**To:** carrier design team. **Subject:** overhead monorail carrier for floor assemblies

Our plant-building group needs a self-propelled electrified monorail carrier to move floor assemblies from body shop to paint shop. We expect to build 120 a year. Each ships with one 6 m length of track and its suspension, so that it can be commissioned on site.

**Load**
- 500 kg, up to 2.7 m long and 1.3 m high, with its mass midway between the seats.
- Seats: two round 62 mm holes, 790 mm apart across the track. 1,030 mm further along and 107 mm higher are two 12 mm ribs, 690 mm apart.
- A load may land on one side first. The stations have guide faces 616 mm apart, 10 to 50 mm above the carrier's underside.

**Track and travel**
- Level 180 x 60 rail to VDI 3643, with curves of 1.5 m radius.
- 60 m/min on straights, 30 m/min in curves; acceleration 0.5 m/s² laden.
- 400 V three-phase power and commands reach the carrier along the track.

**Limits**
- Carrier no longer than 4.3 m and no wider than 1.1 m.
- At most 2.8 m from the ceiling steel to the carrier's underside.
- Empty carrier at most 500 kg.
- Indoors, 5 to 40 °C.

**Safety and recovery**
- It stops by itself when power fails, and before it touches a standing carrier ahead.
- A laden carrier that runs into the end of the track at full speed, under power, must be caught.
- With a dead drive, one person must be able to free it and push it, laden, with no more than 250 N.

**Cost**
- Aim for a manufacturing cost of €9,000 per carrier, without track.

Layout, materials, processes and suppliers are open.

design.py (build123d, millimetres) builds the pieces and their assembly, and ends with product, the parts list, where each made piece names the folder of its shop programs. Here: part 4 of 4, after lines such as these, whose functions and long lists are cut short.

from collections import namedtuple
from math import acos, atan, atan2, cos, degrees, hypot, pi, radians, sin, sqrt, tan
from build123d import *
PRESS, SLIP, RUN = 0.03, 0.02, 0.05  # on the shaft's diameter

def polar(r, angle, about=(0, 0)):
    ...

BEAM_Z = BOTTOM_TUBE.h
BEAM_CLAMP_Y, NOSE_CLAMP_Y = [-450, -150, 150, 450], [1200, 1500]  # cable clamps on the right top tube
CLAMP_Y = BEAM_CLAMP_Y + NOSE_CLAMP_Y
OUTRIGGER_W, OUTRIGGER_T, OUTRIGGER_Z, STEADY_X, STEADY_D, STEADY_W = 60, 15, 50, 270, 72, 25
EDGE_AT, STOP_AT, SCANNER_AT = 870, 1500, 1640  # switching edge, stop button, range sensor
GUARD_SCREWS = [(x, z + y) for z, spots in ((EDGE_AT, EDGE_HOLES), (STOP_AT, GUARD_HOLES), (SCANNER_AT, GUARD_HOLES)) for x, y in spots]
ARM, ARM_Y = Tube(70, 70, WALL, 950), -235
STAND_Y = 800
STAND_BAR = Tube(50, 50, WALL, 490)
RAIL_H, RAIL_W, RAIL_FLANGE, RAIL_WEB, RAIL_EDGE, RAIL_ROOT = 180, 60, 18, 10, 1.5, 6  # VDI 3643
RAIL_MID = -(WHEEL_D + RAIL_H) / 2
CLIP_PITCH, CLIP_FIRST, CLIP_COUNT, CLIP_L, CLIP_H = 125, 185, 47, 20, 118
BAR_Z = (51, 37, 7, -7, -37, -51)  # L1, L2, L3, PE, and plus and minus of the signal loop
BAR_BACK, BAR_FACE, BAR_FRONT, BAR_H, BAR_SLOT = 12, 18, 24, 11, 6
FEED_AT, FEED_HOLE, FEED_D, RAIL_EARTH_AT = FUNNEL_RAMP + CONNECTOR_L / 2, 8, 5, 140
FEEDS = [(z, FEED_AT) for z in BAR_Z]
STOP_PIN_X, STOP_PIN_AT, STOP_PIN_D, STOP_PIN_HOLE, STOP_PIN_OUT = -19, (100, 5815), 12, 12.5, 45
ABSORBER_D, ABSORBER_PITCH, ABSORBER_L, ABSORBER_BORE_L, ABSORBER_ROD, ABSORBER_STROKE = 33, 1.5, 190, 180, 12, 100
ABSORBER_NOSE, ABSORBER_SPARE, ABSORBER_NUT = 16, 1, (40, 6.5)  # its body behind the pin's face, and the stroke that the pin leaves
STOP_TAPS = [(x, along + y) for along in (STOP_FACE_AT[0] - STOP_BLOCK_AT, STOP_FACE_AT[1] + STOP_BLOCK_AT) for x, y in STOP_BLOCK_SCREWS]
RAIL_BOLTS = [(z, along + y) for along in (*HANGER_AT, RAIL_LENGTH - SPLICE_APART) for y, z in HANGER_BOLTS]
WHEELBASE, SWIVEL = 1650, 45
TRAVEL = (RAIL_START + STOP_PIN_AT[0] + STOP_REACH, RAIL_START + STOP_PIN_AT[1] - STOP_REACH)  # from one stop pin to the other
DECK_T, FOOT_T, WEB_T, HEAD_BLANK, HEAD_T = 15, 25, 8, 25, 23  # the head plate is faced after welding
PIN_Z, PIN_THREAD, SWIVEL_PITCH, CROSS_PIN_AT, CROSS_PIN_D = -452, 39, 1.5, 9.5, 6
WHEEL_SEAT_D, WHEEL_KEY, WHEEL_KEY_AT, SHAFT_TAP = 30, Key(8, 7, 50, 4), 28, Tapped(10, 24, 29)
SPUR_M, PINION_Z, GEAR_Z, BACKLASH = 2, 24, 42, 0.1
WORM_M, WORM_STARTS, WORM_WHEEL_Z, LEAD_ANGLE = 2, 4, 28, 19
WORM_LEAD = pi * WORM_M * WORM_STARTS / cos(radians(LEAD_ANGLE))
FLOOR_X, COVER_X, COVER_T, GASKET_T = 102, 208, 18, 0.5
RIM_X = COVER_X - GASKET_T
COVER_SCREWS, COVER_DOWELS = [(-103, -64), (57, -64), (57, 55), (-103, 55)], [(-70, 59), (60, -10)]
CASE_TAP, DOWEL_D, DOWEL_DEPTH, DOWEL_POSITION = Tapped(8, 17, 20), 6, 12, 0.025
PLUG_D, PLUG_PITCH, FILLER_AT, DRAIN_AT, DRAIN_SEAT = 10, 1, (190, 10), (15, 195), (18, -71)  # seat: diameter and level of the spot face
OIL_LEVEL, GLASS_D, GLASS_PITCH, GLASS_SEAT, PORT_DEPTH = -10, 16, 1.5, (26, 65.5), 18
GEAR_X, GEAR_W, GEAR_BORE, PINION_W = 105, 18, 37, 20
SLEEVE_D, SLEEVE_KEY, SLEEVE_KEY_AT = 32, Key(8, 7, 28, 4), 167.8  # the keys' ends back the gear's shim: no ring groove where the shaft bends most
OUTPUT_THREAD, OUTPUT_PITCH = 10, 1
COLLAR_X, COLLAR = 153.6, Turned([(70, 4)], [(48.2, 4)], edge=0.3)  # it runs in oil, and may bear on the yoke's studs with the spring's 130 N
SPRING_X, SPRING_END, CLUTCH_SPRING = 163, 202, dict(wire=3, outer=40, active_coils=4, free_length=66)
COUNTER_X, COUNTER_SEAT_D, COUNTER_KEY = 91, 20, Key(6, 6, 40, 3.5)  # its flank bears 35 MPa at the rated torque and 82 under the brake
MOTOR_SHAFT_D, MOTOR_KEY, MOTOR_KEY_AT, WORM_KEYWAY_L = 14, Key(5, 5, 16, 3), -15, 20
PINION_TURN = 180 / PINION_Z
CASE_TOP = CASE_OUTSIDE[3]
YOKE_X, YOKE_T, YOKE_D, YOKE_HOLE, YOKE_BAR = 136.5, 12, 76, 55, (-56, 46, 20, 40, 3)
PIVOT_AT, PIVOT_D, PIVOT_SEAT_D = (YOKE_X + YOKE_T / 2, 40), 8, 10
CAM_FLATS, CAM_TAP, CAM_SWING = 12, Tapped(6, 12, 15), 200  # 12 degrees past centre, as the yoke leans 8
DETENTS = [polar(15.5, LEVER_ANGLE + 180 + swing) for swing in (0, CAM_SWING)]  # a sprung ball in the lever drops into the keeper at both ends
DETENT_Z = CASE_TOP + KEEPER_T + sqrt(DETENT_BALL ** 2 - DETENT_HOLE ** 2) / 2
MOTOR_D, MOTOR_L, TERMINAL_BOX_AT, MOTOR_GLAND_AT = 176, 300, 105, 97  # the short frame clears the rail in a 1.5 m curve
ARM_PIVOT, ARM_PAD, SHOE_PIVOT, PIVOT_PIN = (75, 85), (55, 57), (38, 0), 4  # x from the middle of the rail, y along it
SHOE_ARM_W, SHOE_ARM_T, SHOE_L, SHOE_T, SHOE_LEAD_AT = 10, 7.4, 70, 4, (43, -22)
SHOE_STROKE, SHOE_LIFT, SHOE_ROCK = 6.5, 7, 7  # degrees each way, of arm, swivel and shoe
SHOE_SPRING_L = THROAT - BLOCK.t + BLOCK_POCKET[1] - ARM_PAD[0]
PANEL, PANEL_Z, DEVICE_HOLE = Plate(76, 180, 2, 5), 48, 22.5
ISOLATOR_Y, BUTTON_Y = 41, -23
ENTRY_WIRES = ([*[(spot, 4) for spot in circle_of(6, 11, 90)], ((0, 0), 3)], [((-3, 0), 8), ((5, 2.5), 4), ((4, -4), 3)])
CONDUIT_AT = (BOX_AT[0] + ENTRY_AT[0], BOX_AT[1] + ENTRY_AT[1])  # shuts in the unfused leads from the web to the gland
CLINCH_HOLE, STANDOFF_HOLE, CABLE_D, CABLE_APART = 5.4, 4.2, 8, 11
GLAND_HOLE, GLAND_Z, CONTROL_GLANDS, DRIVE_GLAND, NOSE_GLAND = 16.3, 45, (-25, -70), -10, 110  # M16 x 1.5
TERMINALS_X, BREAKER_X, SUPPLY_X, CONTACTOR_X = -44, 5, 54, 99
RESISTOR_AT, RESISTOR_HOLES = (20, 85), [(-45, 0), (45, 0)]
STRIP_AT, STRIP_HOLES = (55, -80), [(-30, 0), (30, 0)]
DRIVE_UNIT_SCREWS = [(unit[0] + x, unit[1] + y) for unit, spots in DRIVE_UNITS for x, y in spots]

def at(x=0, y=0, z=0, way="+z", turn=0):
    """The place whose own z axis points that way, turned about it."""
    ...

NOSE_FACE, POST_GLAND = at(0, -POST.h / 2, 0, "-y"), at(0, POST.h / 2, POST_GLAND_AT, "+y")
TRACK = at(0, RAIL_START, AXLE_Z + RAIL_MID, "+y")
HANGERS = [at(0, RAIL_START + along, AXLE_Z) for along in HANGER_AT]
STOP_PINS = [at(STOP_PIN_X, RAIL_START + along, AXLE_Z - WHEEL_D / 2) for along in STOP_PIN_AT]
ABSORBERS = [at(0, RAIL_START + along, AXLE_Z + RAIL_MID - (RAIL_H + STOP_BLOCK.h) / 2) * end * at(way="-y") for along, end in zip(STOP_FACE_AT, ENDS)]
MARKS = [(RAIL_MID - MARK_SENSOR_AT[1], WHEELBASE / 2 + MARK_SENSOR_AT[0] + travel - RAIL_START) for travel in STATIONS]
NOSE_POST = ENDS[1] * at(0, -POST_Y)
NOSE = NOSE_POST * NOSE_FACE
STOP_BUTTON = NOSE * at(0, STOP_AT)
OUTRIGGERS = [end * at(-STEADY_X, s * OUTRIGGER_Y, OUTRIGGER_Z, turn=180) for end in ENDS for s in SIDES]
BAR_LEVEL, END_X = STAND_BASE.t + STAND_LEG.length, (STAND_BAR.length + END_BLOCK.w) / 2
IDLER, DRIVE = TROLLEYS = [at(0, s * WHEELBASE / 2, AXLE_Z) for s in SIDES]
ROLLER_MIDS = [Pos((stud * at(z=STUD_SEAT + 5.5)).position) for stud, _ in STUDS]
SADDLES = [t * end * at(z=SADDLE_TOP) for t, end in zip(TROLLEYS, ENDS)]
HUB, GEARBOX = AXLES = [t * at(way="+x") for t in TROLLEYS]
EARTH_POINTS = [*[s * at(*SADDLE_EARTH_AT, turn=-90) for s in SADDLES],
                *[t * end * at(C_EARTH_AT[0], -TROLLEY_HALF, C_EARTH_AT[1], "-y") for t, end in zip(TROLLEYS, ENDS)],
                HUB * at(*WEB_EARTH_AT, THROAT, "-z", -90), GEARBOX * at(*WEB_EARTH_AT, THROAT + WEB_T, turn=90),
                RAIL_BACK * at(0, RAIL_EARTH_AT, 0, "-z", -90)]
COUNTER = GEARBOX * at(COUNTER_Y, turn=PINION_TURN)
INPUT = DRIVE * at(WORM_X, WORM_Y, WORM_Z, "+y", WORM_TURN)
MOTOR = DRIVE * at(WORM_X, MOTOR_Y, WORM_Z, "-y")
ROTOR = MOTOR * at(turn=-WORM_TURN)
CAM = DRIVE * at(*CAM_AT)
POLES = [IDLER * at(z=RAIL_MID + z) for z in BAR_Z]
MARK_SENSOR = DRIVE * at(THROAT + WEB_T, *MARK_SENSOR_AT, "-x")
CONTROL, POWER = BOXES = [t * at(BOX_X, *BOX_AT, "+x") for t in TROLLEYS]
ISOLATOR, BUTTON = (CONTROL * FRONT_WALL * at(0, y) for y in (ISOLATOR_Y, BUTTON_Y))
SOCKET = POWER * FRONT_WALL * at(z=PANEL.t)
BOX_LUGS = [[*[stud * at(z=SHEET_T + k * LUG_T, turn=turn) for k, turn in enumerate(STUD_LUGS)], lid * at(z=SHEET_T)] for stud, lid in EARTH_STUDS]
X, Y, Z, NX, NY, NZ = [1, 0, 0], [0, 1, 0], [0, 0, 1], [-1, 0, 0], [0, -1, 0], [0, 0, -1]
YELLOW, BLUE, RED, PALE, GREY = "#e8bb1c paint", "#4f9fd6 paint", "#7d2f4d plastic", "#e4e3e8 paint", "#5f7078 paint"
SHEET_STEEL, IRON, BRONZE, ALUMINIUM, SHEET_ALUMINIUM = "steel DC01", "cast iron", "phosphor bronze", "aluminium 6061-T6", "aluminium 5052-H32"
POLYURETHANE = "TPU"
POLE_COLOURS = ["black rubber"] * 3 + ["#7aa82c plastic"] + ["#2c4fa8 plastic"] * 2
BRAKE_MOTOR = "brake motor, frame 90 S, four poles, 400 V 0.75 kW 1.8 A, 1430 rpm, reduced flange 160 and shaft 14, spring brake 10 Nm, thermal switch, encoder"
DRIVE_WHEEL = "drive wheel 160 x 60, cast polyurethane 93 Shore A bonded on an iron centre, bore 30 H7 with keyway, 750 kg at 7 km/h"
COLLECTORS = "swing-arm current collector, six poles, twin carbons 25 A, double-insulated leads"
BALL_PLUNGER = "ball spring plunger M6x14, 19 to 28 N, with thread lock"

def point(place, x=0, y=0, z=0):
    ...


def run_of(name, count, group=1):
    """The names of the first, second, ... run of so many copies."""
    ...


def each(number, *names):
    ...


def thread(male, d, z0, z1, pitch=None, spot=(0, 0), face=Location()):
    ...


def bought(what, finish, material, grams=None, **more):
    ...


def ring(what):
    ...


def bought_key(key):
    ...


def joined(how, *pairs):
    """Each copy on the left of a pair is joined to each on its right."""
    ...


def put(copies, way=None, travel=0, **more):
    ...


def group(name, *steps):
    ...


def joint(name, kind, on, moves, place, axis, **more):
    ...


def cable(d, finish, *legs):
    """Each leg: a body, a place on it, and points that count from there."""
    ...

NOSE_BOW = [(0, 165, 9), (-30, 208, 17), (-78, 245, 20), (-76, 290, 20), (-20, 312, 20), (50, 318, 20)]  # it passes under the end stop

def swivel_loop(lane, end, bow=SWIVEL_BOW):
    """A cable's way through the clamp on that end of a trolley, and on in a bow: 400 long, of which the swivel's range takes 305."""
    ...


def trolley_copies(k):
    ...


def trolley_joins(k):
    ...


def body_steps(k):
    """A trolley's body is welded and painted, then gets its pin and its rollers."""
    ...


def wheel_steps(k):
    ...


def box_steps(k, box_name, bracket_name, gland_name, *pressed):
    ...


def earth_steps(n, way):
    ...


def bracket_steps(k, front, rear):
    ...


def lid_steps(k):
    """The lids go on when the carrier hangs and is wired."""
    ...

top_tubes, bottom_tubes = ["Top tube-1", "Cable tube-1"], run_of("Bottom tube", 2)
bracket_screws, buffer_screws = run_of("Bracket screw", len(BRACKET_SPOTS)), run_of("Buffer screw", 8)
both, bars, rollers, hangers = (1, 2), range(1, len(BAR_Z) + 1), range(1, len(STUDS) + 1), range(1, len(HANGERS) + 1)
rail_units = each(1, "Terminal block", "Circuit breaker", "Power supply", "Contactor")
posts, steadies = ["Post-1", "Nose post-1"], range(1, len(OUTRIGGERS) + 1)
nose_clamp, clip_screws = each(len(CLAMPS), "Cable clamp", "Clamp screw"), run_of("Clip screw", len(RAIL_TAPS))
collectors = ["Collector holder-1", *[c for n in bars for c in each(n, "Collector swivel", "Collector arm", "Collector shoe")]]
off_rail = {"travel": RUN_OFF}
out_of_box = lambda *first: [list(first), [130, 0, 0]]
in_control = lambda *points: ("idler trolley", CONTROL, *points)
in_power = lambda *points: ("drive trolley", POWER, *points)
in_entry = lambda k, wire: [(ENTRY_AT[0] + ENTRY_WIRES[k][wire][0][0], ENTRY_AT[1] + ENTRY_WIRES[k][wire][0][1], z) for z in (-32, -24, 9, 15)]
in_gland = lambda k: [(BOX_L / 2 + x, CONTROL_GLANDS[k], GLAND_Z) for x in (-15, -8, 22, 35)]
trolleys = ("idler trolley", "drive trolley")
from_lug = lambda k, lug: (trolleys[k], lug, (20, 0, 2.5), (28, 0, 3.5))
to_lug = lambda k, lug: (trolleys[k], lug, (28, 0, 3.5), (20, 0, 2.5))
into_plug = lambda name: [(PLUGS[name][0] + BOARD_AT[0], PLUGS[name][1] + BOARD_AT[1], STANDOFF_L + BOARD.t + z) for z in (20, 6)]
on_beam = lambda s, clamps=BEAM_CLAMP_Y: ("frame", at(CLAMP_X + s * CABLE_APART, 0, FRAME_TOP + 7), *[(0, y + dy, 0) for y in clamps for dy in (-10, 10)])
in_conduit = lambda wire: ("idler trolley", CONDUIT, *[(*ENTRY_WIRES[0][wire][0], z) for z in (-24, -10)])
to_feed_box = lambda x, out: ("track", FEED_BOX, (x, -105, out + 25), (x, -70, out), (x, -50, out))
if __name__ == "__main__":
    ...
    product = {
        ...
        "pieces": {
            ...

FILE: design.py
            "Swivel nut": bought("castle nut DIN 935 M30x1.5", "zinc steel", "steel", threads=[thread(False, 30, 0, 33, SWIVEL_PITCH)]),
            "Shaft nut": bought("self-locking slotted nut GUK M20x1", "zinc steel", "steel", threads=[thread(False, 20, 0, 8.4, OUTPUT_PITCH)]),
            "Cross pin": bought("spring pin ISO 8752 6x45", "blackened steel", "spring steel"),
            "Stand dowel": bought("spring pin ISO 8752 10x20", "blackened steel", "spring steel"),
            "Gear shim": bought("shim ring DIN 988 32x45x1.5", "steel", "steel"),
            "Roller clip": ring("DIN 471 15x1"), "Hub clip": ring("DIN 472 72x2.5"), "Idler shaft clip": ring("DIN 471 30x1.5"),
            "Collar clip": ring("DIN 471 48x1.75"), "Worm wheel clip": ring("DIN 471 20x1.2"), "Worm clip": ring("DIN 471 25x1.2"), "Input clip": ring("DIN 472 47x1.75"),
            "Wheel key": bought_key(WHEEL_KEY), "Sleeve key": bought_key(SLEEVE_KEY), "Worm wheel key": bought_key(COUNTER_KEY), "Motor key": bought_key(MOTOR_KEY),
            "Wheel core": bought(DRIVE_WHEEL, "#b9bcc2 paint", "ductile iron"),
            "Tyre": bought(DRIVE_WHEEL, "#d9d2c4 plastic", POLYURETHANE),
            "Worm wheel": bought("throated worm wheel, module 2, 28 teeth, for four starts, CuSn12Ni rim on an iron hub, bore 20 H7 with keyway", "bronze", BRONZE),
            "Wheel washer": bought("shaft end washer 10.5x40x4", "zinc steel", "steel"),
            "Lever washer": bought("wide washer ISO 7093 6.4x18x1.6", "zinc steel", "steel"),
            "Block washer": bought("thick washer DIN 6340 6.4x17x3", "zinc steel", "steel"),
            "Lever knob": bought("cylindrical knob 18 with M6 stud", "black plastic", "bakelite", 12, threads=[thread(True, 6, 0, -6)]),
            "Yoke stud": bought("hardened rest button DIN 6321 A 6x5", "steel", "steel"),
            "Hub inner ring": bought("ball bearing 6306-2RS", "steel", "steel", 100),
            "Hub outer ring": bought("ball bearing 6306-2RS", "steel", "steel", 250),
            "Nose cone": bought("tapered roller bearing 32008 X", "steel", "steel", 185),
            "Nose cup": bought("tapered roller bearing 32008 X", "steel", "steel", 90),
            "Cover cone": bought("tapered roller bearing 32004 X", "steel", "steel", 65),
            "Cover cup": bought("tapered roller bearing 32004 X", "steel", "steel", 35),
            "Output seal": bought("shaft seal DIN 3760 AS 50x68x8 NBR", "black rubber", "rubber NBR"),
            "Input seal": bought("shaft seal DIN 3760 A 25x47x7 NBR", "black rubber", "rubber NBR"),
            "Oil plug": bought("screw plug DIN 910 M10x1 with sealing ring", "zinc steel", "steel", threads=[thread(True, PLUG_D, 0, -8, PLUG_PITCH)]),
            "Breather": bought("breather valve M10x1 with sealing ring", "brass", "brass", threads=[thread(True, PLUG_D, 0, -8, PLUG_PITCH)]),
            "Sight glass": bought("oil sight glass M16x1.5 with sealing ring", "brass", "brass", 15, threads=[thread(True, GLASS_D, 0, -9, GLASS_PITCH)]),
            "Tail cap": bought("sealing cap 24x7 NBR", "black rubber", "rubber NBR"),
            "Detent plunger": bought(BALL_PLUNGER, "blackened steel", "steel", threads=[thread(True, 6, 0, 14)]),
            "Detent ball": bought(BALL_PLUNGER, "steel", "steel"),
            "Motor frame": bought(BRAKE_MOTOR, GREY, "aluminium", 4500),
            "Motor stator": bought(BRAKE_MOTOR, "copper", "steel", 6200),
            "Motor rotor": bought(BRAKE_MOTOR, "steel", "steel", 3600),
            "Motor brake": bought(BRAKE_MOTOR, "blackened steel", "steel", 3000),
            "Motor encoder": bought(BRAKE_MOTOR, "black plastic", "PA6", 40),
            "Brake disc": bought(BRAKE_MOTOR, "#4a3f36 plastic", "aluminium", 160),
            "Motor fan": bought(BRAKE_MOTOR, "black plastic", "PA6", 80),
            "Motor cowl": bought(BRAKE_MOTOR, GREY, "steel", 800),
            **{name: bought(COLLECTORS, "#303030 plastic", "PA6-GF30") for name in ("Collector holder", "Collector swivel", "Collector arm")},
            "Collector shoe": bought(COLLECTORS, "#303030 plastic", "PA6-GF30", 16),
            "Conduit": bought("cable conduit 35 with a fitting M32x1.5", "black plastic", "PA6", threads=[thread(True, 32, 0, -WEB_T - 8, 1.5)]),
            "Conduit nut": bought("lock nut M32x1.5", "black plastic", "PA6", threads=[thread(False, 32, 0, 7, 1.5)]),
            "Mark sensor": bought("polarised laser reflex sensor M18, 24 V 30 mA", "nickel", "brass", 70, threads=[thread(True, 18, -25, 45, 1)]),
            "Range sensor": bought("infrared area scanner, 180 degrees, 3 m, 24 V 150 mA", "black plastic", "PC", 220),
            "Sensor nut": bought("thin nut M18x1", "nickel", "brass", threads=[thread(False, 18, 0, 4, 1)]),
            **{name: bought(f"cable gland M25x1.5 with a sealing insert for {len(wires)} wires", "grey plastic", "PA6", threads=[thread(True, 25, 0, -8, 1.5)])
               for name, wires in zip(("Collector gland", "Signal gland"), ENTRY_WIRES)},
            "Entry nut": bought("lock nut M25x1.5", "grey plastic", "PA6", threads=[thread(False, 25, 0, 6, 1.5)]),
            "Edge guard": bought("grommet strip for 4 mm sheet, 175 long", "black rubber", "rubber EPDM"),
            "Gland nut": bought("lock nut M16x1.5", "grey plastic", "PA6", threads=[thread(False, 16, 0, 4, 1.5)]),
            "Device nut": bought("panel nut M22x1", "#d8d8dc plastic", "PA6", threads=[thread(False, 22, 0, 5, 1)]),
            "Isolator": bought("rotary isolator switch, three poles, 400 V 16 A", "grey plastic", "PA6", 110, threads=[thread(True, 22, 0, 9, 1)]),
            "Isolator spindle": bought("rotary isolator switch, three poles, 400 V 16 A", "steel", "steel", 10),
            "Isolator knob": bought("wing knob for a 6 mm spindle", "black plastic", "PA6"),
            "Start button": bought("illuminated push button 22 mm, 24 V", "#d8d8dc plastic", "PA6", 30, threads=[thread(True, 22, 0, -14, 1)]),
            "Button cap": bought("illuminated push button 22 mm, 24 V", "#a9dcc0 plastic", "PC", 3),
            "Mounting rail": bought("top-hat rail EN 60715 35x7.5, 200 long", "zinc steel", "steel"),
            "Terminal block": bought("six-way terminal block 500 V 24 A, rail clip", "grey plastic", "PA6", 60),
            "Terminal strip": bought("six-way terminal strip with screw flanges, 250 V 10 A", "grey plastic", "PA6", 30),
            "Circuit breaker": bought("circuit breaker, three poles, 400 V C6 A, rail clip", "#e8e8e4 plastic", "PA6", 340),
            "Power supply": bought("power supply 400 V to 24 V 1.25 A, rail clip", "#3c4f78 plastic", "PC", 240),

            "Contactor": bought("contactor, three poles, 400 V 7 A, coil 24 V 4 W, rail clip", "#55585c plastic", "PA6", 290),
            "Inverter": bought("cold-plate frequency inverter 400 V 0.75 kW, 2.4 A, 4.3 A peak, RS-485, encoder input, positioning, chopper, brake relay", "#34373c plastic", "aluminium", 1300),
            "Braking resistor": bought("flat braking resistor 400 ohm, rated 60 W, with thermal fuse", "aluminium", "aluminium", 80),
            "Brake rectifier": bought("brake rectifier 400 V to 180 V 1 A", "black plastic", "PA6", 60),
            "Motor socket": bought("heavy-duty socket with locking lever, size 10 B, 18 poles and earth, 500 V 16 A", "#8a97a8 paint", "aluminium", 160),
            "Motor plug": bought("heavy-duty keyed plug with hood, size 10 B, 500 V 16 A", "#8a97a8 paint", "aluminium", 190),
        },
        "bodies": {
            "track": [],
            "drive trolley": [*trolley_copies(2), *bracket_screws[8:], *run_of("Cover screw", 4), *run_of("Cover dowel", 2), *run_of("Cap screw", 3),
                              *run_of("Counter outer ring", 2), *run_of("Keeper screw", 2), *run_of("Motor bolt", 4),
                              *run_of("Clinch nut", 4, 3), *run_of("Unit screw", len(DRIVE_UNIT_SCREWS)), *run_of("Socket screw", 4),
                              *each(3, "Gland", "Gland nut"), *each(4, "Gland", "Gland nut"), *run_of("Sensor nut", 2), *nose_clamp,
                              *each(1, "Gear case", "Cover gasket", "Gear cover", "Cap gasket", "Bearing cap", "Output seal", "Nose cup", "Cover cup", "Input seal",
                                    "Input outer ring", "Input clip", "Tail outer ring", "Yoke pin", "Yoke clip", "Cam keeper", "Motor frame", "Motor stator",
                                    "Motor brake", "Motor cowl", "Mark sensor", "Drive bracket", "Drive box", "Inverter", "Brake rectifier", "Socket panel",
                                    "Motor socket", "Motor plug", "Oil plug", "Breather", "Signal gland", "Edge guard", "Braking resistor",
                                    "Motor encoder", "Sight glass", "Tail cap", "Terminal strip")],
            "frame": [*top_tubes, *buffer_screws, *run_of("Housing screw", 8), *each(1, "Cross arm", "Stand pad", "Stand base", "Stand bar"),
                      *posts, *each(1, "Edge base", "Switching edge", "Stop button", "Range sensor"), *run_of("Guard screw", len(GUARD_SCREWS)),
                      *each(5, "Gland", "Gland nut"), *run_of("Cable clamp", len(CLAMP_Y)), *run_of("Clamp screw", len(CLAMP_Y)),
                      *[c for k in both for c in each(k, "Bottom tube", "Upper gusset", "Upper inner gusset", "Lower gusset", "Saddle",
                                                      "Arm cap", "Support pad", "Support foot", "Support post", "Support head", "Rest block", "Stand dowel",
                                                      "Stand leg", "End block", "End cap", "Ledge", "Horn", "Swivel housing", "Grease nipple",
                                                      "Thrust housing washer", "Cable lug", "Contact washer", "Earth screw")],
                      *[c for name in ("Buffer", "Outrigger", "Steady stud", "Support bolt", "Support washer", "Rest screw", "Stand bolt", "Horn screw",
                                       "Swivel bush", "Rest washer", "Stand washer") for c in run_of(name, 4)]],
            "idler trolley": [*trolley_copies(1), *bracket_screws[:8], *run_of("Block screw", 4), *run_of("Shoe spring", 6), *run_of("Standoff", 4),
                              *run_of("Board screw", 4), *run_of("Block washer", 4), *run_of("Holder screw", 2), *each(1, "Conduit", "Conduit nut"),
                              *[c for k in both for c in each(k, "Hub outer ring", "Hub clip", "Gland", "Gland nut", "Device nut", "Mounting rail screw")],
                              *each(1, "Idler hub", "Collector block", "Collector holder", "Idler bracket", "Control box", "Switch panel", "Isolator", "Start button",
                                    "Mounting rail", "Terminal block", "Circuit breaker", "Power supply", "Contactor", "Control board", "Collector gland")],
            "idler wheel": [*each(1, "Wheel core", "Tyre", "Wheel key", "Wheel washer", "Wheel screw", "Idler shaft", "Idler shaft clip"), *run_of("Hub inner ring", 2)],
            "drive wheel": [*each(2, "Wheel core", "Tyre", "Wheel key", "Wheel washer", "Wheel screw"),
                            *each(1, "Output shaft", "Nose cone", "Cover cone", "Shaft nut", "Gear shim", "Clutch spring", "Spring seat"), *run_of("Sleeve key", 2)],
            "clutch gear": each(1, "Clutch gear", "Gear bush"),
            "dog sleeve": each(1, "Dog sleeve", "Thrust collar", "Collar clip"),  # the collar is free to turn on the sleeve
            "countershaft": [*each(1, "Pinion shaft", "Worm wheel key", "Worm wheel", "Worm wheel clip"), *run_of("Counter inner ring", 2)],
            "rotor": each(1, "Worm", "Input inner ring", "Worm clip", "Tail inner ring", "Motor rotor", "Motor key", "Brake disc", "Motor fan"),
            "yoke": ["Yoke-1", *run_of("Yoke stud", 2)],
            "clutch lever": each(1, "Clutch cam", "Cam seal", "Clutch lever", "Lever washer", "Lever screw", "Lever knob", "Detent plunger"),
            "detent": ["Detent ball-1"],
            "stop button": ["Stop cap-1"],
            "stop pin": ["Stop pin-1"],
            **{f"absorber {k}": [f"Absorber rod-{k}"] for k in both},
            "isolator": each(1, "Isolator spindle", "Isolator knob"),
            "button": ["Button cap-1"],
            **{f"roller {n}": each(n, "Roller", "Roller outer ring") for n in rollers},
            **{f"steady roller {n}": [f"Steady roller-{n}"] for n in steadies},
            **{f"{body} {n}": [f"Collector {part}-{n}"] for n in bars for body, part in (("shoe swivel", "swivel"), ("shoe arm", "arm"), ("shoe", "shoe"))},
        },
        "joins": [  # all welds are MAG fillets
            # Every screw in a tapped hole is set with medium threadlocker, but for the earth screws; only those of the drive are listed
            *joined("glue", ("Wheel screw-1", "Idler shaft-1"), ("Wheel screw-2", "Output shaft-1"), (run_of("Mount screw", 4), "Idler hub-1"),
                    ([*run_of("Mount screw", 4, 2), *run_of("Motor bolt", 4), *run_of("Cover screw", 4), *run_of("Keeper screw", 2)], "Gear case-1"),
                    ("Lever screw-1", "Clutch cam-1")),
            *[j for k in hangers for j in joined("weld", (f"Hanger-{k}", each(k, "Hanger pad", "Hanger head")))],
            *joined("snap", (run_of("Conductor sheath", len(BAR_Z)), run_of("Bar clip", CLIP_COUNT))),
            *[j for n in bars for j in joined("clamp", ([f"Bar connector-{n}", f"Bar connector-{n + len(BAR_Z)}"], f"Conductor-{n}"))],
            *joined("press", (run_of("Feed grommet", len(FEEDS)), "Rail-1")), *joined("glue", (run_of("Track mark", len(MARKS)), "Rail-1")),
            *joined("rests", ("Stop pin-2", "Rail-1")),
            *joined("weld", (["Cross arm-1", "Stand pad-1"], bottom_tubes)),
            *[j for k in both for j in joined(
                "weld", ([posts[k - 1], *each(k, "Upper gusset", "Upper inner gusset", "Saddle")], top_tubes), ([posts[k - 1], f"Lower gusset-{k}"], bottom_tubes),
                (run_of("Outrigger", 2, k), f"Bottom tube-{k}"),
                (each(k, "Upper gusset", "Upper inner gusset", "Lower gusset"), posts[k - 1]), (each(k, "Arm cap", "Support pad"), "Cross arm-1"),
                (each(k, "Support foot", "Support head"), f"Support post-{k}"), (f"Stand leg-{k}", each(1, "Stand base", "Stand bar")),
                (f"End block-{k}", ["Stand bar-1", *each(k, "End cap", "Ledge")]))],
            *trolley_joins(1), *trolley_joins(2),
            *[j for n in rollers for j in (*joined("press", each(n, "Roller outer ring", "Roller"), each(n, "Roller inner ring", "Roller stud")),
                                           *joined("snap", each(n, "Roller outer ring", "Roller"), each(n, "Roller clip", "Roller stud")))],
            *joined("press", (run_of("Stand dowel", 2), "Stand pad-1"), (run_of("Hub inner ring", 2), "Idler shaft-1"), (run_of("Hub outer ring", 2), "Idler hub-1"),
                    ([*run_of("Cover dowel", 2), *each(1, "Nose cup", "Output seal", "Input seal", "Input outer ring", "Yoke pin", "Tail cap")], "Gear case-1"),
                    ("Cover cup-1", "Gear cover-1"), ("Nose cone-1", "Output shaft-1"), (run_of("Counter inner ring", 2), "Pinion shaft-1"),
                    (each(1, "Input inner ring", "Tail inner ring"), "Worm-1"), ("Worm wheel-1", "Pinion shaft-1"),
                    ("Gear bush-1", "Clutch gear-1"), (run_of("Yoke stud", 2), "Yoke-1"),
                    (run_of("Standoff", 4), "Control box-1"), (run_of("Clinch nut", 4, 3), "Drive box-1"), ("Isolator knob-1", "Isolator spindle-1")),
            *joined("snap", ("Motor plug-1", "Motor socket-1")),  # a lever on the socket locks over the hood's pegs
            *joined("snap", (run_of("Hub clip", 2), "Idler hub-1"), ("Idler shaft clip-1", "Idler shaft-1"), ("Edge guard-1", "Drive bracket-1"),
                    ("Collar clip-1", "Dog sleeve-1"), ("Worm wheel clip-1", "Pinion shaft-1"), ("Worm clip-1", "Worm-1"), ("Input clip-1", "Gear case-1"),
                    ("Yoke clip-1", "Yoke pin-1"), (rail_units, "Mounting rail-1")),
        ],
        "joints": [
            joint("travel", "slide", "track", "drive trolley", DRIVE, Y, range=list(TRAVEL)),  # the track goes on beyond the joint
            joint("drive swivel", "hinge", "drive trolley", "frame", SADDLES[1], Z, range=[-SWIVEL, SWIVEL], after=off_rail),
            joint("idler swivel", "hinge", "frame", "idler trolley", SADDLES[0], Z, range=[-SWIVEL, SWIVEL], after=off_rail),
            joint("drive wheel", "hinge", "drive trolley", "drive wheel", DRIVE, X),
            joint("idler wheel", "hinge", "idler trolley", "idler wheel", IDLER, X),
            joint("clutch gear", "hinge", "drive trolley", "clutch gear", GEARBOX * at(z=GEAR_X), X),
            joint("countershaft", "hinge", "drive trolley", "countershaft", COUNTER * at(z=GEAR_X), X),
            joint("rotor", "hinge", "drive trolley", "rotor", INPUT, Y),
            joint("clutch lever", "hinge", "drive trolley", "clutch lever", CAM * at(z=CASE_TOP), Z, range=[0, CAM_SWING]),
            joint("yoke", "hinge", "drive trolley", "yoke", DRIVE * at(*PIVOT_AT, YOKE_BAR[2]), Z, range=[0, 8]),
            joint("dog sleeve", "slide", "drive wheel", "dog sleeve", GEARBOX * at(z=COLLAR_X), X, range=[0, 6]),
            joint("isolator", "hinge", "idler trolley", "isolator", ISOLATOR, NY, range=[0, 90], holds_by=each(1, "Isolator", "Isolator spindle")),
            joint("button", "slide", "idler trolley", "button", BUTTON, Y, range=[0, 2]),
            *[joint(f"roller {n}", "hinge", "idler trolley" if n <= 8 else "drive trolley", f"roller {n}", ROLLER_MIDS[n - 1], Z) for n in rollers],
            *[joint(f"steady roller {n}", "hinge", "frame", f"steady roller {n}", OUTRIGGERS[n - 1] * at(z=-STEADY_W), Z) for n in steadies],
            joint("detent", "slide", "clutch lever", "detent", CAM * at(*DETENTS[0], DETENT_Z), Z, range=[0, 1]),
            joint("stop button", "slide", "frame", "stop button", STOP_BUTTON, NY, range=[0, 4]),
            joint("stop pin", "slide", "track", "stop pin", STOP_PINS[0], Z, range=[0, RAIL_H + 2 * STOP_PIN_OUT], loose=True),
            *[joint(f"absorber {k}", "slide", "track", f"absorber {k}", place * at(z=ABSORBER_NOSE), way, range=[0, ABSORBER_STROKE])
              for k, place, way in zip(both, ABSORBERS, (NY, Y))],
            *[j for n, pole in zip(bars, POLES) for j in (
                joint(f"shoe swivel {n}", "hinge", "idler trolley", f"shoe swivel {n}", pole * at(*ARM_PIVOT), Y, range=[-SHOE_LIFT, SHOE_LIFT], after=off_rail),
                joint(f"shoe arm {n}", "hinge", f"shoe swivel {n}", f"shoe arm {n}", pole * at(*ARM_PIVOT), Z, range=[-SHOE_STROKE, SHOE_STROKE]),
                joint(f"shoe {n}", "hinge", f"shoe arm {n}", f"shoe {n}", pole * at(*SHOE_PIVOT), Z, range=[-SHOE_ROCK, SHOE_ROCK], after=off_rail))],
        ],
        "stops": [{"joint": "travel", "at": TRAVEL[1], "between": ["C plate-4", "Stop pin-2"]},
                  {"joint": "clutch lever", "at": 0, "between": ["Clutch lever-1", "Keeper screw-1"]},
                  {"joint": "clutch lever", "at": CAM_SWING, "between": ["Clutch lever-1", "Keeper screw-2"]}],
        "couples": [
            {"follows": "drive wheel", "drive": "travel", "between": ["Tyre-2", "Rail-1"], "friction": True},
            {"follows": "idler wheel", "drive": "travel", "between": ["Tyre-1", "Rail-1"], "friction": True},
            {"follows": "clutch gear", "drive": "drive wheel", "ratio": 1, "between": ["Clutch gear-1", "Dog sleeve-1"]},  # only while the dogs are in
            {"follows": "countershaft", "drive": "clutch gear", "ratio": -GEAR_Z / PINION_Z, "between": ["Pinion shaft-1", "Clutch gear-1"]},
            {"follows": "rotor", "drive": "countershaft", "ratio": -WORM_WHEEL_Z / WORM_STARTS, "between": ["Worm-1", "Worm wheel-1"]},
        ],
        "followers": [{"joint": "yoke", "between": ["Yoke-1", "Clutch cam-1"], "toward": -1},
                      {"joint": "dog sleeve", "between": ["Thrust collar-1", "Yoke stud-1"], "toward": -1},
                      {"joint": "detent", "between": ["Detent ball-1", "Cam keeper-1"], "toward": -1},
                      *[{"joint": f"absorber {k}", "between": [f"Absorber rod-{k}", plate], "toward": -1} for k, plate in zip(both, ("C plate-1", "C plate-4"))],
                      *[{"joint": f"shoe arm {n}", "between": each(n, "Collector shoe", "Conductor"), "toward": -1} for n in bars]],
        "springs": [{"copy": "Clutch spring-1", "from": ["dog sleeve", point(GEARBOX, z=SPRING_X)], "to": ["drive wheel", point(GEARBOX, z=SPRING_END)]},
                    *[{"copy": f"Shoe spring-{n}", "from": [f"shoe arm {n}", point(pole, *ARM_PAD)], "to": ["idler trolley", point(pole * at(SHOE_SPRING_L), *ARM_PAD)]}
                      for n, pole in zip(bars, POLES)]],
        # 5 Nm x 12.25 x 0.83 on a wheel of 80 mm radius; the inverter allows 1.8 times that, and gives 60 m/min at 51 Hz.
        # Laden, 935 kg take 185 N to roll and 690 N to gain 0.5 m/s2; the drive wheel then bears 5.6 kN, and needs a grip of 0.12.
        "drives": [{"joint": "travel", "by": ["Motor stator-1", "Motor rotor-1"], "rated": 630, "peak": 1130, "speed": 1000, "brake": True}],
        "tools": [{"on": "Cross arm-1", "at": [0, (ARM_Y + STAND_Y) / 2, BEAM_Z + BAR_LEVEL + STAND_BAR.h], "payload_kg": 500}],
        # Supply rails:
        #   400 V three-phase, 6 A: feed box > conductor bars > shoes > terminal block > isolator > breaker > contactor > power cable 4G1.5 > inverter.
        #   24 V, 1.25 A: power supply behind the breaker > control board J1.  5 V, 0.5 A: converter on the control board.
        #   180 V direct, 0.2 A: brake rectifier, switched by the inverter's brake relay.
        # Motor (1.8 A, 3.3 A peak), brake and thermal switch: inverter and rectifier > socket > plug > motor cable > terminal box.
        # Encoder (through the motor cable) and mark sensor: the inverter's inputs. It homes on a track mark and counts on from there.
        # Signal loop: the plant feeds 24 V, limited to 30 mA, to two bars of their own > two shoes > J2, isolated from the carrier's 24 V and from earth.
        #   It commands by pulsing the voltage; the carrier answers by drawing 10 mA more.
        # Start button and its lamp: J4.  Contactor coil: relay K1, J5.
        # J6 > control cable > terminal strip: RS-485 to the inverter; range sensor and stop loop go on through the nose cable.
        # Stop: 24 V > stop button > switching edge > K1 > contactor coil, so either drops the contactor without the processor.
        #   That, the isolator or the plant's emergency stop cuts the 400 V, and the spring brake closes. Only the start button starts it again.
        # Braking: the inverter's chopper burns the 190 J of a stop in the resistor.
        # Earth: feed box > rail and PE bar > shoe > terminal block and power cable > a stud in each box > its lid and its trolley's web; a strap bridges each swivel.
        "cables": [
            *[cable(FEED_D, finish, ("track", TRACK * at(0, -z, FEED_AT), (BAR_BACK, 0, 0), (-10, 0, 0), (-90, 0, 10)), to_feed_box(25 - 10 * k, 36))
              for k, (z, finish) in enumerate(zip(BAR_Z, POLE_COLOURS))],  # feed
            cable(3, "#7aa82c plastic", ("track", EARTH_POINTS[-1], (20, 0, 2.5), (28, 0, 3.5), (40, 0, 25), (45, 0, 100)), to_feed_box(0, 16)),  # the rail's earth
            *[cable(4, finish, (f"shoe {k + 1}", pole * at(*SHOE_LEAD_AT), (0, 0, 0), (8, -1, 0)),
                    ("idler trolley", IDLER, (72, -62, (RAIL_MID + z + CONDUIT_AT[1]) / 2)), in_conduit(k),
                    in_control(*in_entry(0, k), *[(TERMINALS_X - 15 + 6 * k, y, z) for y, z in ((-48, 34 + 4 * k), (0, 25), (17, 25))]))
              for k, (pole, z, finish) in enumerate(zip(POLES, BAR_Z, POLE_COLOURS))],  # the shoes' leads
            cable(6, "black rubber", in_control((-53, 67, 25), (-56, 80, 28), (-68, 78, 42), (-74, 60, 54), (-90.5, 54, 56))),  # terminals to isolator
            cable(6, "black rubber", in_control((-90.5, 30, 60), (-72, 34, 62), (-50, 78, 62), (-24, 98, 47), (-6, 96, 38), (2, 84, 35))),  # isolator to breaker
            cable(6, "black rubber", in_control((0, 0, 40), (4, -20, 44), (50, -40, 48), (92, -16, 44), (95, 13, 38))),  # breaker to contactor
            cable(4, "black rubber", in_control((22, 0, 44), (25, -10, 45), (43, -12, 46), (46, -3, 46))),  # breaker to power supply
            cable(3, "#7aa82c plastic", in_control((-41, 67, 20), (-44, 80, 16), (-76, 74, 10), (-112, 10, 8)), to_lug(0, BOX_LUGS[0][0])),  # earth
            *[cable(4, "#2c4fa8 plastic", in_control(*way, *into_plug(plug)))
              for plug, way in (("J1", [(62, -3, 56), (60, -12, 58), (45, -18, 54)]), ("J2", [(-32, 67, 30), (-33, 78, 42), (-33, 60, 58), (-28, -8, 56)]),
                                ("J4", [(-112, BUTTON_Y, PANEL_Z), (-90, -28, 52), (0, -60, 58)]), ("J5", [(112, 13, 42), (108, -6, 54), (85, -18, 56)]))],
            cable(CABLE_D, "black rubber",  # power cable
                  in_control((99, 71, 40), (99, 92, 62), (102, 62, 88), (104, 5, 82), (112, CONTROL_GLANDS[0] + 3, 52), *in_gland(0)),
                  ("idler trolley", IDLER, (268, 228, -90), (225, 225, -130), (214, 188, -215), (190, 170, -288), *swivel_loop(1, 1)), on_beam(1),
                  ("drive trolley", DRIVE, *swivel_loop(1, -1), (195, -155, -314), (255, -100, -298), (286, -30, -255)),
                  in_power((DRIVE_GLAND, -145, GLAND_Z), (DRIVE_GLAND, -132, GLAND_Z), (DRIVE_GLAND, -95, GLAND_Z), (DRIVE_GLAND, -52, GLAND_Z))),
            cable(CABLE_D, "#c9ced6 plastic",  # control cable, with its loop under the motor
                  in_control(*into_plug("J6")[::-1], (100, CONTROL_GLANDS[1], GLAND_Z), *in_gland(1)),
                  ("idler trolley", IDLER, (262, 218, -136), (218, 198, -162), (192, 172, -212), (174, 165, -266), *swivel_loop(-1, 1)), on_beam(-1),
                  ("drive trolley", DRIVE, *swivel_loop(-1, -1), (190, -184, -282), (218, -192, -240), (200, -190, -188), (155, -190, -176), (120, -194, -212),
                   (140, -205, -250), (178, -180, -218), (185, -144, -195), (188, -110, -175)),
                  in_power(*in_entry(1, 0), (-56, -72, 48), (-25, -78, 68), (10, -80, 66), (35, -80, 46), (40, -80, 21.5))),
            cable(4, "#2c4fa8 plastic", in_power((STRIP_AT[0], -68, 12), (STRIP_AT[0], -52, 12))),  # terminal strip to inverter
            cable(CABLE_D, "black rubber",  # nose cable
                  in_power((70, -80, 21.5), (80, -68, 42), (102, -74, GLAND_Z), *[(NOSE_GLAND, y, GLAND_Z) for y in (-95, -132, -145)]),
                  ("drive trolley", DRIVE, (284, 130, -258), (250, 160, -300), (195, 168, -313), *swivel_loop(1, 1, NOSE_BOW)), on_beam(-1, NOSE_CLAMP_Y),
                  ("frame", NOSE_POST * POST_GLAND, (-65, -60, 195), (-15, -42, 130), (0, -2, 60), (0, 0, 28), (0, 0, -12), (0, 35, -42), (0, 200, -30)),
                  ("frame", STOP_BUTTON, (0, 60, -75), (0, 12, -62), (0, 0, -35))),
            cable(4, "black rubber", ("frame", STOP_BUTTON, (0, 11, -26), (0, 40, -28)), ("frame", NOSE * at(0, SCANNER_AT), (0, -25, -38), (0, -4, -26), (0, 0, -12))),
            cable(4, "black rubber", ("frame", STOP_BUTTON, (0, -11, -26), (0, -40, -28)), ("frame", NOSE * at(0, EDGE_AT), (0, 25, -38), (0, 4, -26), (0, 0, -12))),
            cable(4, "black rubber", ("drive trolley", MARK_SENSOR, (0, 0, -25), (0, 0, -35)), ("drive trolley", DRIVE, (180, 25, -180), (192, -35, -138)),
                  in_power(*in_entry(1, 1), (-46, -48, 30), (-27, -42, 30))),
            cable(3, "#7aa82c plastic", in_power((-27, -15, 14), (-70, -15, 12), (-108, -16, 8)), to_lug(1, BOX_LUGS[1][0])),  # earth
            *[cable(3, "#7aa82c plastic", from_lug(k, lugs[1]), (trolleys[k], BOXES[k], (-90, -36, 20), (-92, -62, 38), (-112, -88, 50), (-92, -92, 72), (-70, -72, 88)),
                    to_lug(k, lugs[3])) for k, lugs in enumerate(BOX_LUGS)],  # earth to the lids
            *[cable(3, "#7aa82c plastic", from_lug(k, EARTH_POINTS[k + 4]), way, (trolleys[k], BOXES[k], *in_entry(k, wire), (-68, -82, 30), (-84, -66, 20)),
                    to_lug(k, BOX_LUGS[k][2])) for k, (wire, way) in enumerate(((6, in_conduit(6)), (2, in_power((-75, -92, -75)))))],  # earth to the trolleys
            cable(4, "black rubber", in_power((-20, RESISTOR_AT[1], 10), (-45, RESISTOR_AT[1] - 2, 16), (-50, 62, 32), (-27, 52, 40))),  # resistor to inverter
            cable(7, "black rubber", in_power((-27, 0, 60), (-80, -6, 54), (-138, -10, PANEL_Z))),  # inverter to socket
            cable(4, "black rubber", in_power((-27, 25, 20), (-70, 25, 20))),  # brake relay to rectifier
            cable(4, "black rubber", in_power((-100, 25, 20), (-112, 24, 24), (-124, 21, 44), (-138, 20, PANEL_Z))),  # rectifier to socket
            cable(11, "#c9ced6 plastic", ("drive trolley", SOCKET, (0, 56, 52), (0, 80, 52), (0, 118, 85)),
                  ("drive trolley", MOTOR, (82, MOTOR_GLAND_AT, TERMINAL_BOX_AT), (65, MOTOR_GLAND_AT, TERMINAL_BOX_AT))),  # motor cable
            *[cable(4, "copper", ("frame", EARTH_POINTS[k], (20, 0, 2.5), (45, 0, 3), (95, 30, 20)), (body, EARTH_POINTS[k + 2], (55, -4, 25), (35, 0, 5), (20, 0, 2.5)))
              for k, body in enumerate(trolleys)],  # earth straps
        ],
        "order": [
            *[group(f"hanger {k}", put(f"Hanger-{k}"), put(f"Hanger pad-{k}", X, 130), put(f"Hanger head-{k}", Z, 20)) for k in hangers],
            *[group(f"end stop {k}", put(f"Stop block-{k}"), put(each(k, "Shock absorber", "Absorber rod"), way, 210), put(f"Absorber nut-{k}", way, 120))
              for k, way in zip(both, (NY, Y))],
            *[group(f"support {k}", put(f"Support foot-{k}"), put(f"Support post-{k}", Z, 20), put(f"Support head-{k}", Z, 20), put(f"Rest block-{k}", Z, 20),
                    put(run_of("Rest washer", 2, k), Z, 50), put(run_of("Rest screw", 2, k), Z, 85)) for k in both],
            group("stand", put("Stand base-1"), put(run_of("Stand leg", 2), Z, 20), put("Stand bar-1", Z, 20), put(run_of("End block", 2), Z, 80),
                  put(run_of("End cap", 2), Z, 20), put(run_of("Ledge", 2), NZ, 300), put(run_of("Horn", 2), Z, 100), put(run_of("Horn screw", 4), NZ, 40)),
            group("frame", put(posts), put(["Top tube-1", "Bottom tube-1"], NX, 30), put(run_of("Saddle", 2), Z, 40), put(["Cable tube-1", "Bottom tube-2"], X, 30),
                  put(["Upper inner gusset-1", *each(2, "Upper gusset", "Lower gusset")], Y, 30),
                  put(["Upper inner gusset-2", *each(1, "Upper gusset", "Lower gusset")], NY, 30),
                  put(["Cross arm-1", "Stand pad-1"], Z, 30), put("Arm cap-1", X, 20), put("Arm cap-2", NX, 20), put(run_of("Support pad", 2), Z, 20),
                  put(run_of("Outrigger", 2), NX, 20), put(run_of("Outrigger", 2, 2), X, 20),
                  put(run_of("Buffer", 2), NY, 20), put(buffer_screws[:4], NY, 30), put(run_of("Buffer", 2, 2), Y, 20), put(buffer_screws[4:], Y, 30)),
            *[group(f"housing {k}", put(f"Swivel housing-{k}"), put(f"Swivel bush-{2 * k - 1}", NZ, 50), put(f"Swivel bush-{2 * k}", Z, 40)) for k in both],
            group("hanger frame", put("@frame"), put("@housing 1", NZ, 180), put("@housing 2", NZ, 180), put(run_of("Housing screw", 8), Z, 90),
                  put(run_of("Grease nipple", 2), NX, 20), *earth_steps(1, Z), *earth_steps(2, Z),
                  put(run_of("Cable clamp", len(CLAMP_Y)), Z, 20), put(run_of("Clamp screw", len(CLAMP_Y)), Z, 30),
                  *[put(each(n, "Steady stud", "Steady roller"), NZ, 30) for n in steadies], put("Gland-5", NY, 30), put("Gland nut-5", path=[[0, 15, 0], [0, 0, 80]]),
                  put(each(1, "Edge base", "Switching edge"), Y, 40), put(each(1, "Stop button", "Stop cap"), Y, 60), put("Range sensor-1", Y, 40),
                  put(run_of("Guard screw", len(GUARD_SCREWS)), Y, 70)),
            *[group(f"roller {n}", put(f"Roller-{n}"), put(each(n, "Roller outer ring", "Roller inner ring"), NZ, 20)) for n in rollers],
            *[group(f"lid {k}", put(f"Lid-{k}"), put(f"Earth stud-{2 * k}", X, 20), put(f"Lid gasket-{k}", NX, 30), put(f"Stud lug-{4 * k}", NX, 30),
                    put(f"Earth nut-{2 * k}", NX, 30)) for k in both],
            group("hub", put("Idler hub-1"), put("Hub clip-1", NX, 30), put("Hub clip-2", X, 30), put(each(1, "Hub outer ring", "Hub inner ring"), NX, 30),
                  put("Idler shaft-1", NX, 120), put(each(2, "Hub outer ring", "Hub inner ring"), X, 30), put("Idler shaft clip-1", X, 20)),
            group("collector", put("Collector block-1"), put(run_of("Shoe spring", 6), NX, 50), put(collectors, NX, 80), put(run_of("Holder screw", 2), NX, 100)),
            group("box 1", *box_steps(1, "Control box-1", "Idler bracket-1", "Collector gland-1", put(run_of("Standoff", 4), NX, 20)), put("Switch panel-1", NY, 20),
                  put(each(1, "Isolator", "Isolator spindle"), path=out_of_box(0, 30, 0)), put("Device nut-1", NY, 30), put("Isolator knob-1", NY, 30),
                  put(each(1, "Start button", "Button cap"), NY, 60), put("Device nut-2", path=out_of_box(0, 45, 0)),
                  put(run_of("Gland", 2), Y, 20), put(run_of("Gland nut", 2), path=out_of_box(0, -12, 0)),
                  put("Mounting rail-1", X, 120), put(run_of("Mounting rail screw", 2), X, 120), put("Control board-1", X, 120), put(run_of("Board screw", 4), X, 120)),
            group("box 2", *box_steps(2, "Drive box-1", "Drive bracket-1", "Signal gland-1", put(run_of("Clinch nut", 4, 3), path=out_of_box(0, 10, 0))),
                  put(each(1, "Inverter", "Brake rectifier", "Braking resistor", "Terminal strip"), X, 120), put(run_of("Unit screw", len(DRIVE_UNIT_SCREWS)), X, 120),
                  put("Socket panel-1", NY, 20), put("Motor socket-1", NY, 30), put(run_of("Socket screw", 4), NY, 50),
                  put(run_of("Gland", 2, 2), NZ, 20), put(run_of("Gland nut", 2, 2), path=out_of_box(0, 0, 12)), put("Edge guard-1", NY, 20)),
            group("idler trolley", *body_steps(1), put("@hub", X, 140), put(run_of("Mount screw", 4), NX, 190), *wheel_steps(1),
                  *earth_steps(5, NX), put("Conduit-1", X, 60), put("Conduit nut-1", NX, 60), put("@collector", Y, 200), put(run_of("Block washer", 4), X, 50),
                  put(run_of("Block screw", 4), X, 70), *bracket_steps(1, bracket_screws[:4], bracket_screws[4:8])),
            group("gear", put("Clutch gear-1"), put("Gear bush-1", NX, 30)),
            group("sleeve", put("Yoke-1"), put(run_of("Yoke stud", 2), X, 20), put("Dog sleeve-1", NX, 40), put("Thrust collar-1", X, 20), put("Collar clip-1", X, 20)),
            group("cam", put("Clutch cam-1"), put("Cam seal-1", NZ, 50), put("Cam keeper-1", X, 40)),
            group("worm", put("Worm-1"), put(each(1, "Input inner ring", "Input outer ring"), NY, 40), put("Worm clip-1", NY, 30)),
            group("countershaft", put("Pinion shaft-1"), put("Worm wheel key-1", [0, *polar(1, PINION_TURN)], 40), put("Worm wheel-1", X, 60), put("Worm wheel clip-1", X, 30),
                  *[put(each(k, "Counter inner ring", "Counter outer ring"), way, 20) for k, way in zip(both, (NX, X))]),
            # The nose cone is pressed on the output shaft first, and goes in with it; here it goes in with its cup
            group("gearbox", put("Gear case-1"),
                  put(each(1, "Nose cup", "Nose cone"), NX, 40), put("Output shaft-1", NX, 210), put("Output seal-1", NX, 70), put("@gear", X, 160), put("Gear shim-1", X, 140),
                  put("Sleeve key-1", path=[[0, 10, 0], [140, 0, 0]]), put("Sleeve key-2", path=[[0, -10, 0], [140, 0, 0]]),
                  put("@sleeve", X, 180), put("Yoke pin-1", Z, 70), put("Yoke clip-1", X, 130), put("@cam", Z, 60), put(run_of("Keeper screw", 2), Z, 30),
                  put("@countershaft", X, 180), put("@worm", NY, 230, lead=WORM_LEAD, at=point(INPUT)),
                  put(each(1, "Tail outer ring", "Tail inner ring"), Y, 30), put("Tail cap-1", Y, 30), put("Sight glass-1", Y, 30),
                  put("Input clip-1", NY, 30), put("Input seal-1", NY, 30), put("Clutch spring-1", X, 110), put("Spring seat-1", X, 60),
                  put(run_of("Cover dowel", 2), X, 70), put("Cover gasket-1", X, 60), put("Gear cover-1", X, 60), put(run_of("Cover screw", 4), X, 70),
                  put(each(1, "Cover cup", "Cover cone"), X, 60), put("Shaft nut-1", X, 40), put("Cap gasket-1", X, 40), put("Bearing cap-1", X, 40),
                  put(run_of("Cap screw", 3), X, 50), put("Oil plug-1", NZ, 30), put("Breather-1", Z, 30), put("Clutch lever-1", Z, 20),
                  put("Lever washer-1", Z, 20), put("Lever screw-1", Z, 30), put("Lever knob-1", Z, 30), put(each(1, "Detent plunger", "Detent ball"), Z, 30)),
            group("motor", put(each(1, "Motor frame", "Motor stator", "Motor rotor", "Motor brake", "Brake disc", "Motor encoder", "Motor fan", "Motor cowl")),
                  put("Motor key-1", list(ROTOR.x_axis.direction), 20)),
            group("drive trolley", *body_steps(2), put("@gearbox", X, 200), put(run_of("Mount screw", 4, 2), NX, 190), *wheel_steps(2),
                  put("Mark sensor-1", X, 100), put("Sensor nut-1", X, 50), put("Sensor nut-2", NX, 60), *earth_steps(6, X),
                  *bracket_steps(2, bracket_screws[8:11], bracket_screws[11:]), *[put(name, Y, 40) for name in nose_clamp], put("@motor", NY, 80),
                  put(run_of("Motor bolt", 2), path=[[0, -22, 0], [0, 0, 100]]), put(run_of("Motor bolt", 2, 2), path=[[0, -22, 0], [0, 0, -380]]), put("Motor plug-1", NY, 30)),
            put("@hanger 1"), *[put(f"@hanger {k}", NX, 20) for k in hangers[1:]], put("Rail-1", X, 200), put("Splice plate-1", NX, 30),
            put(run_of("Hanger bolt", len(RAIL_BOLTS)), X, 60), put(run_of("Track mark", len(MARKS)), X, 40),
            put(run_of("Bar clip", CLIP_COUNT), X, 40), put(clip_screws[:-4], X, 50),
            *[put(each(n, "Conductor sheath", "Conductor"), X, 30) for n in bars],
            put(run_of("Bar connector", len(BAR_Z)), NY, 120), put(run_of("Bar connector", len(BAR_Z), 2), Y, 40),
            put("Entry funnel-1", NY, 130), put("Joint cover-1", Y, 240), put(clip_screws[-4:], X, 50),
            put(run_of("Feed grommet", len(FEEDS)), NX, 40), *earth_steps(7, NX), put("Feed box-1", NY, 30), put(run_of("Feed box screw", 2), NY, 70),
            put("@drive trolley", NY, 4725), put("@idler trolley", NY, 3025), put(run_of("Stop pin", 2), Z, 240),
            *[put(f"@end stop {k}", NZ, 30) for k in both], put(run_of("Stop block screw", len(STOP_TAPS)), NZ, 70), put("@hanger frame", NZ, 160),
            *[put(each(k, "Thrust housing washer", "Thrust shaft washer"), NZ, 70) for k in both], put(run_of("Swivel nut", 2), NZ, 60),
            put(run_of("Cross pin", 2), path=[[0, 45, 0], [0, 0, -60]]),
            put("@support 1", Z, 30), put("@support 2", Z, 30), put(run_of("Support washer", 4), Z, 30), put(run_of("Support bolt", 4), Z, 30),
            put(run_of("Stand dowel", 2), Z, 30), put("@stand", Z, 30), put(run_of("Stand washer", 4), Z, 30), put(run_of("Stand bolt", 4), Z, 40),
            put(rail_units, X, 120), *lid_steps(1), *lid_steps(2),
        ],
        "show": [{"move": {"button": 2}, "seconds": 0.2}, {"move": {"button": 0}, "seconds": 0.2}, {"move": {"travel": 1000}, "seconds": 1.5},
                 {"move": {"travel": -1200}, "seconds": 2.8}, {"move": {"travel": 0}, "seconds": 1.6},
                 {"move": {"stop button": 4, "isolator": 90, "clutch lever": CAM_SWING}, "seconds": 0.8}],
        "carries": [{"on": [*run_of("Rest block", 2), *run_of("Horn", 2)], "newtons": 4900}],
        # Case and cover each have their dowel holes reamed in one set-up with the countershaft's seat.
        "tolerances": {name: {"features": [{"at": [x, y, z], "d": d, "size": "H7", "position": DOWEL_POSITION} for x, y in COVER_DOWELS]}
                       for name, d, z in (("Gear case", DOWEL_D, RIM_X - DOWEL_DEPTH / 2), ("Gear cover", DOWEL_D + SLIP, COVER_T / 2))},
        "stands": False,
        "mounted": run_of("Hanger head", len(HANGERS)),
        # The mass is an estimate: 400 kg for the empty carrier and 100 kg for the track.
        "spec": {"grams": 500000, "volts": 400, "watts": 750,
                 "work": [{"drive": "clutch lever", "by": "hand", "out": "dog sleeve", "travel": 5, "newtons": 80}]},
    }
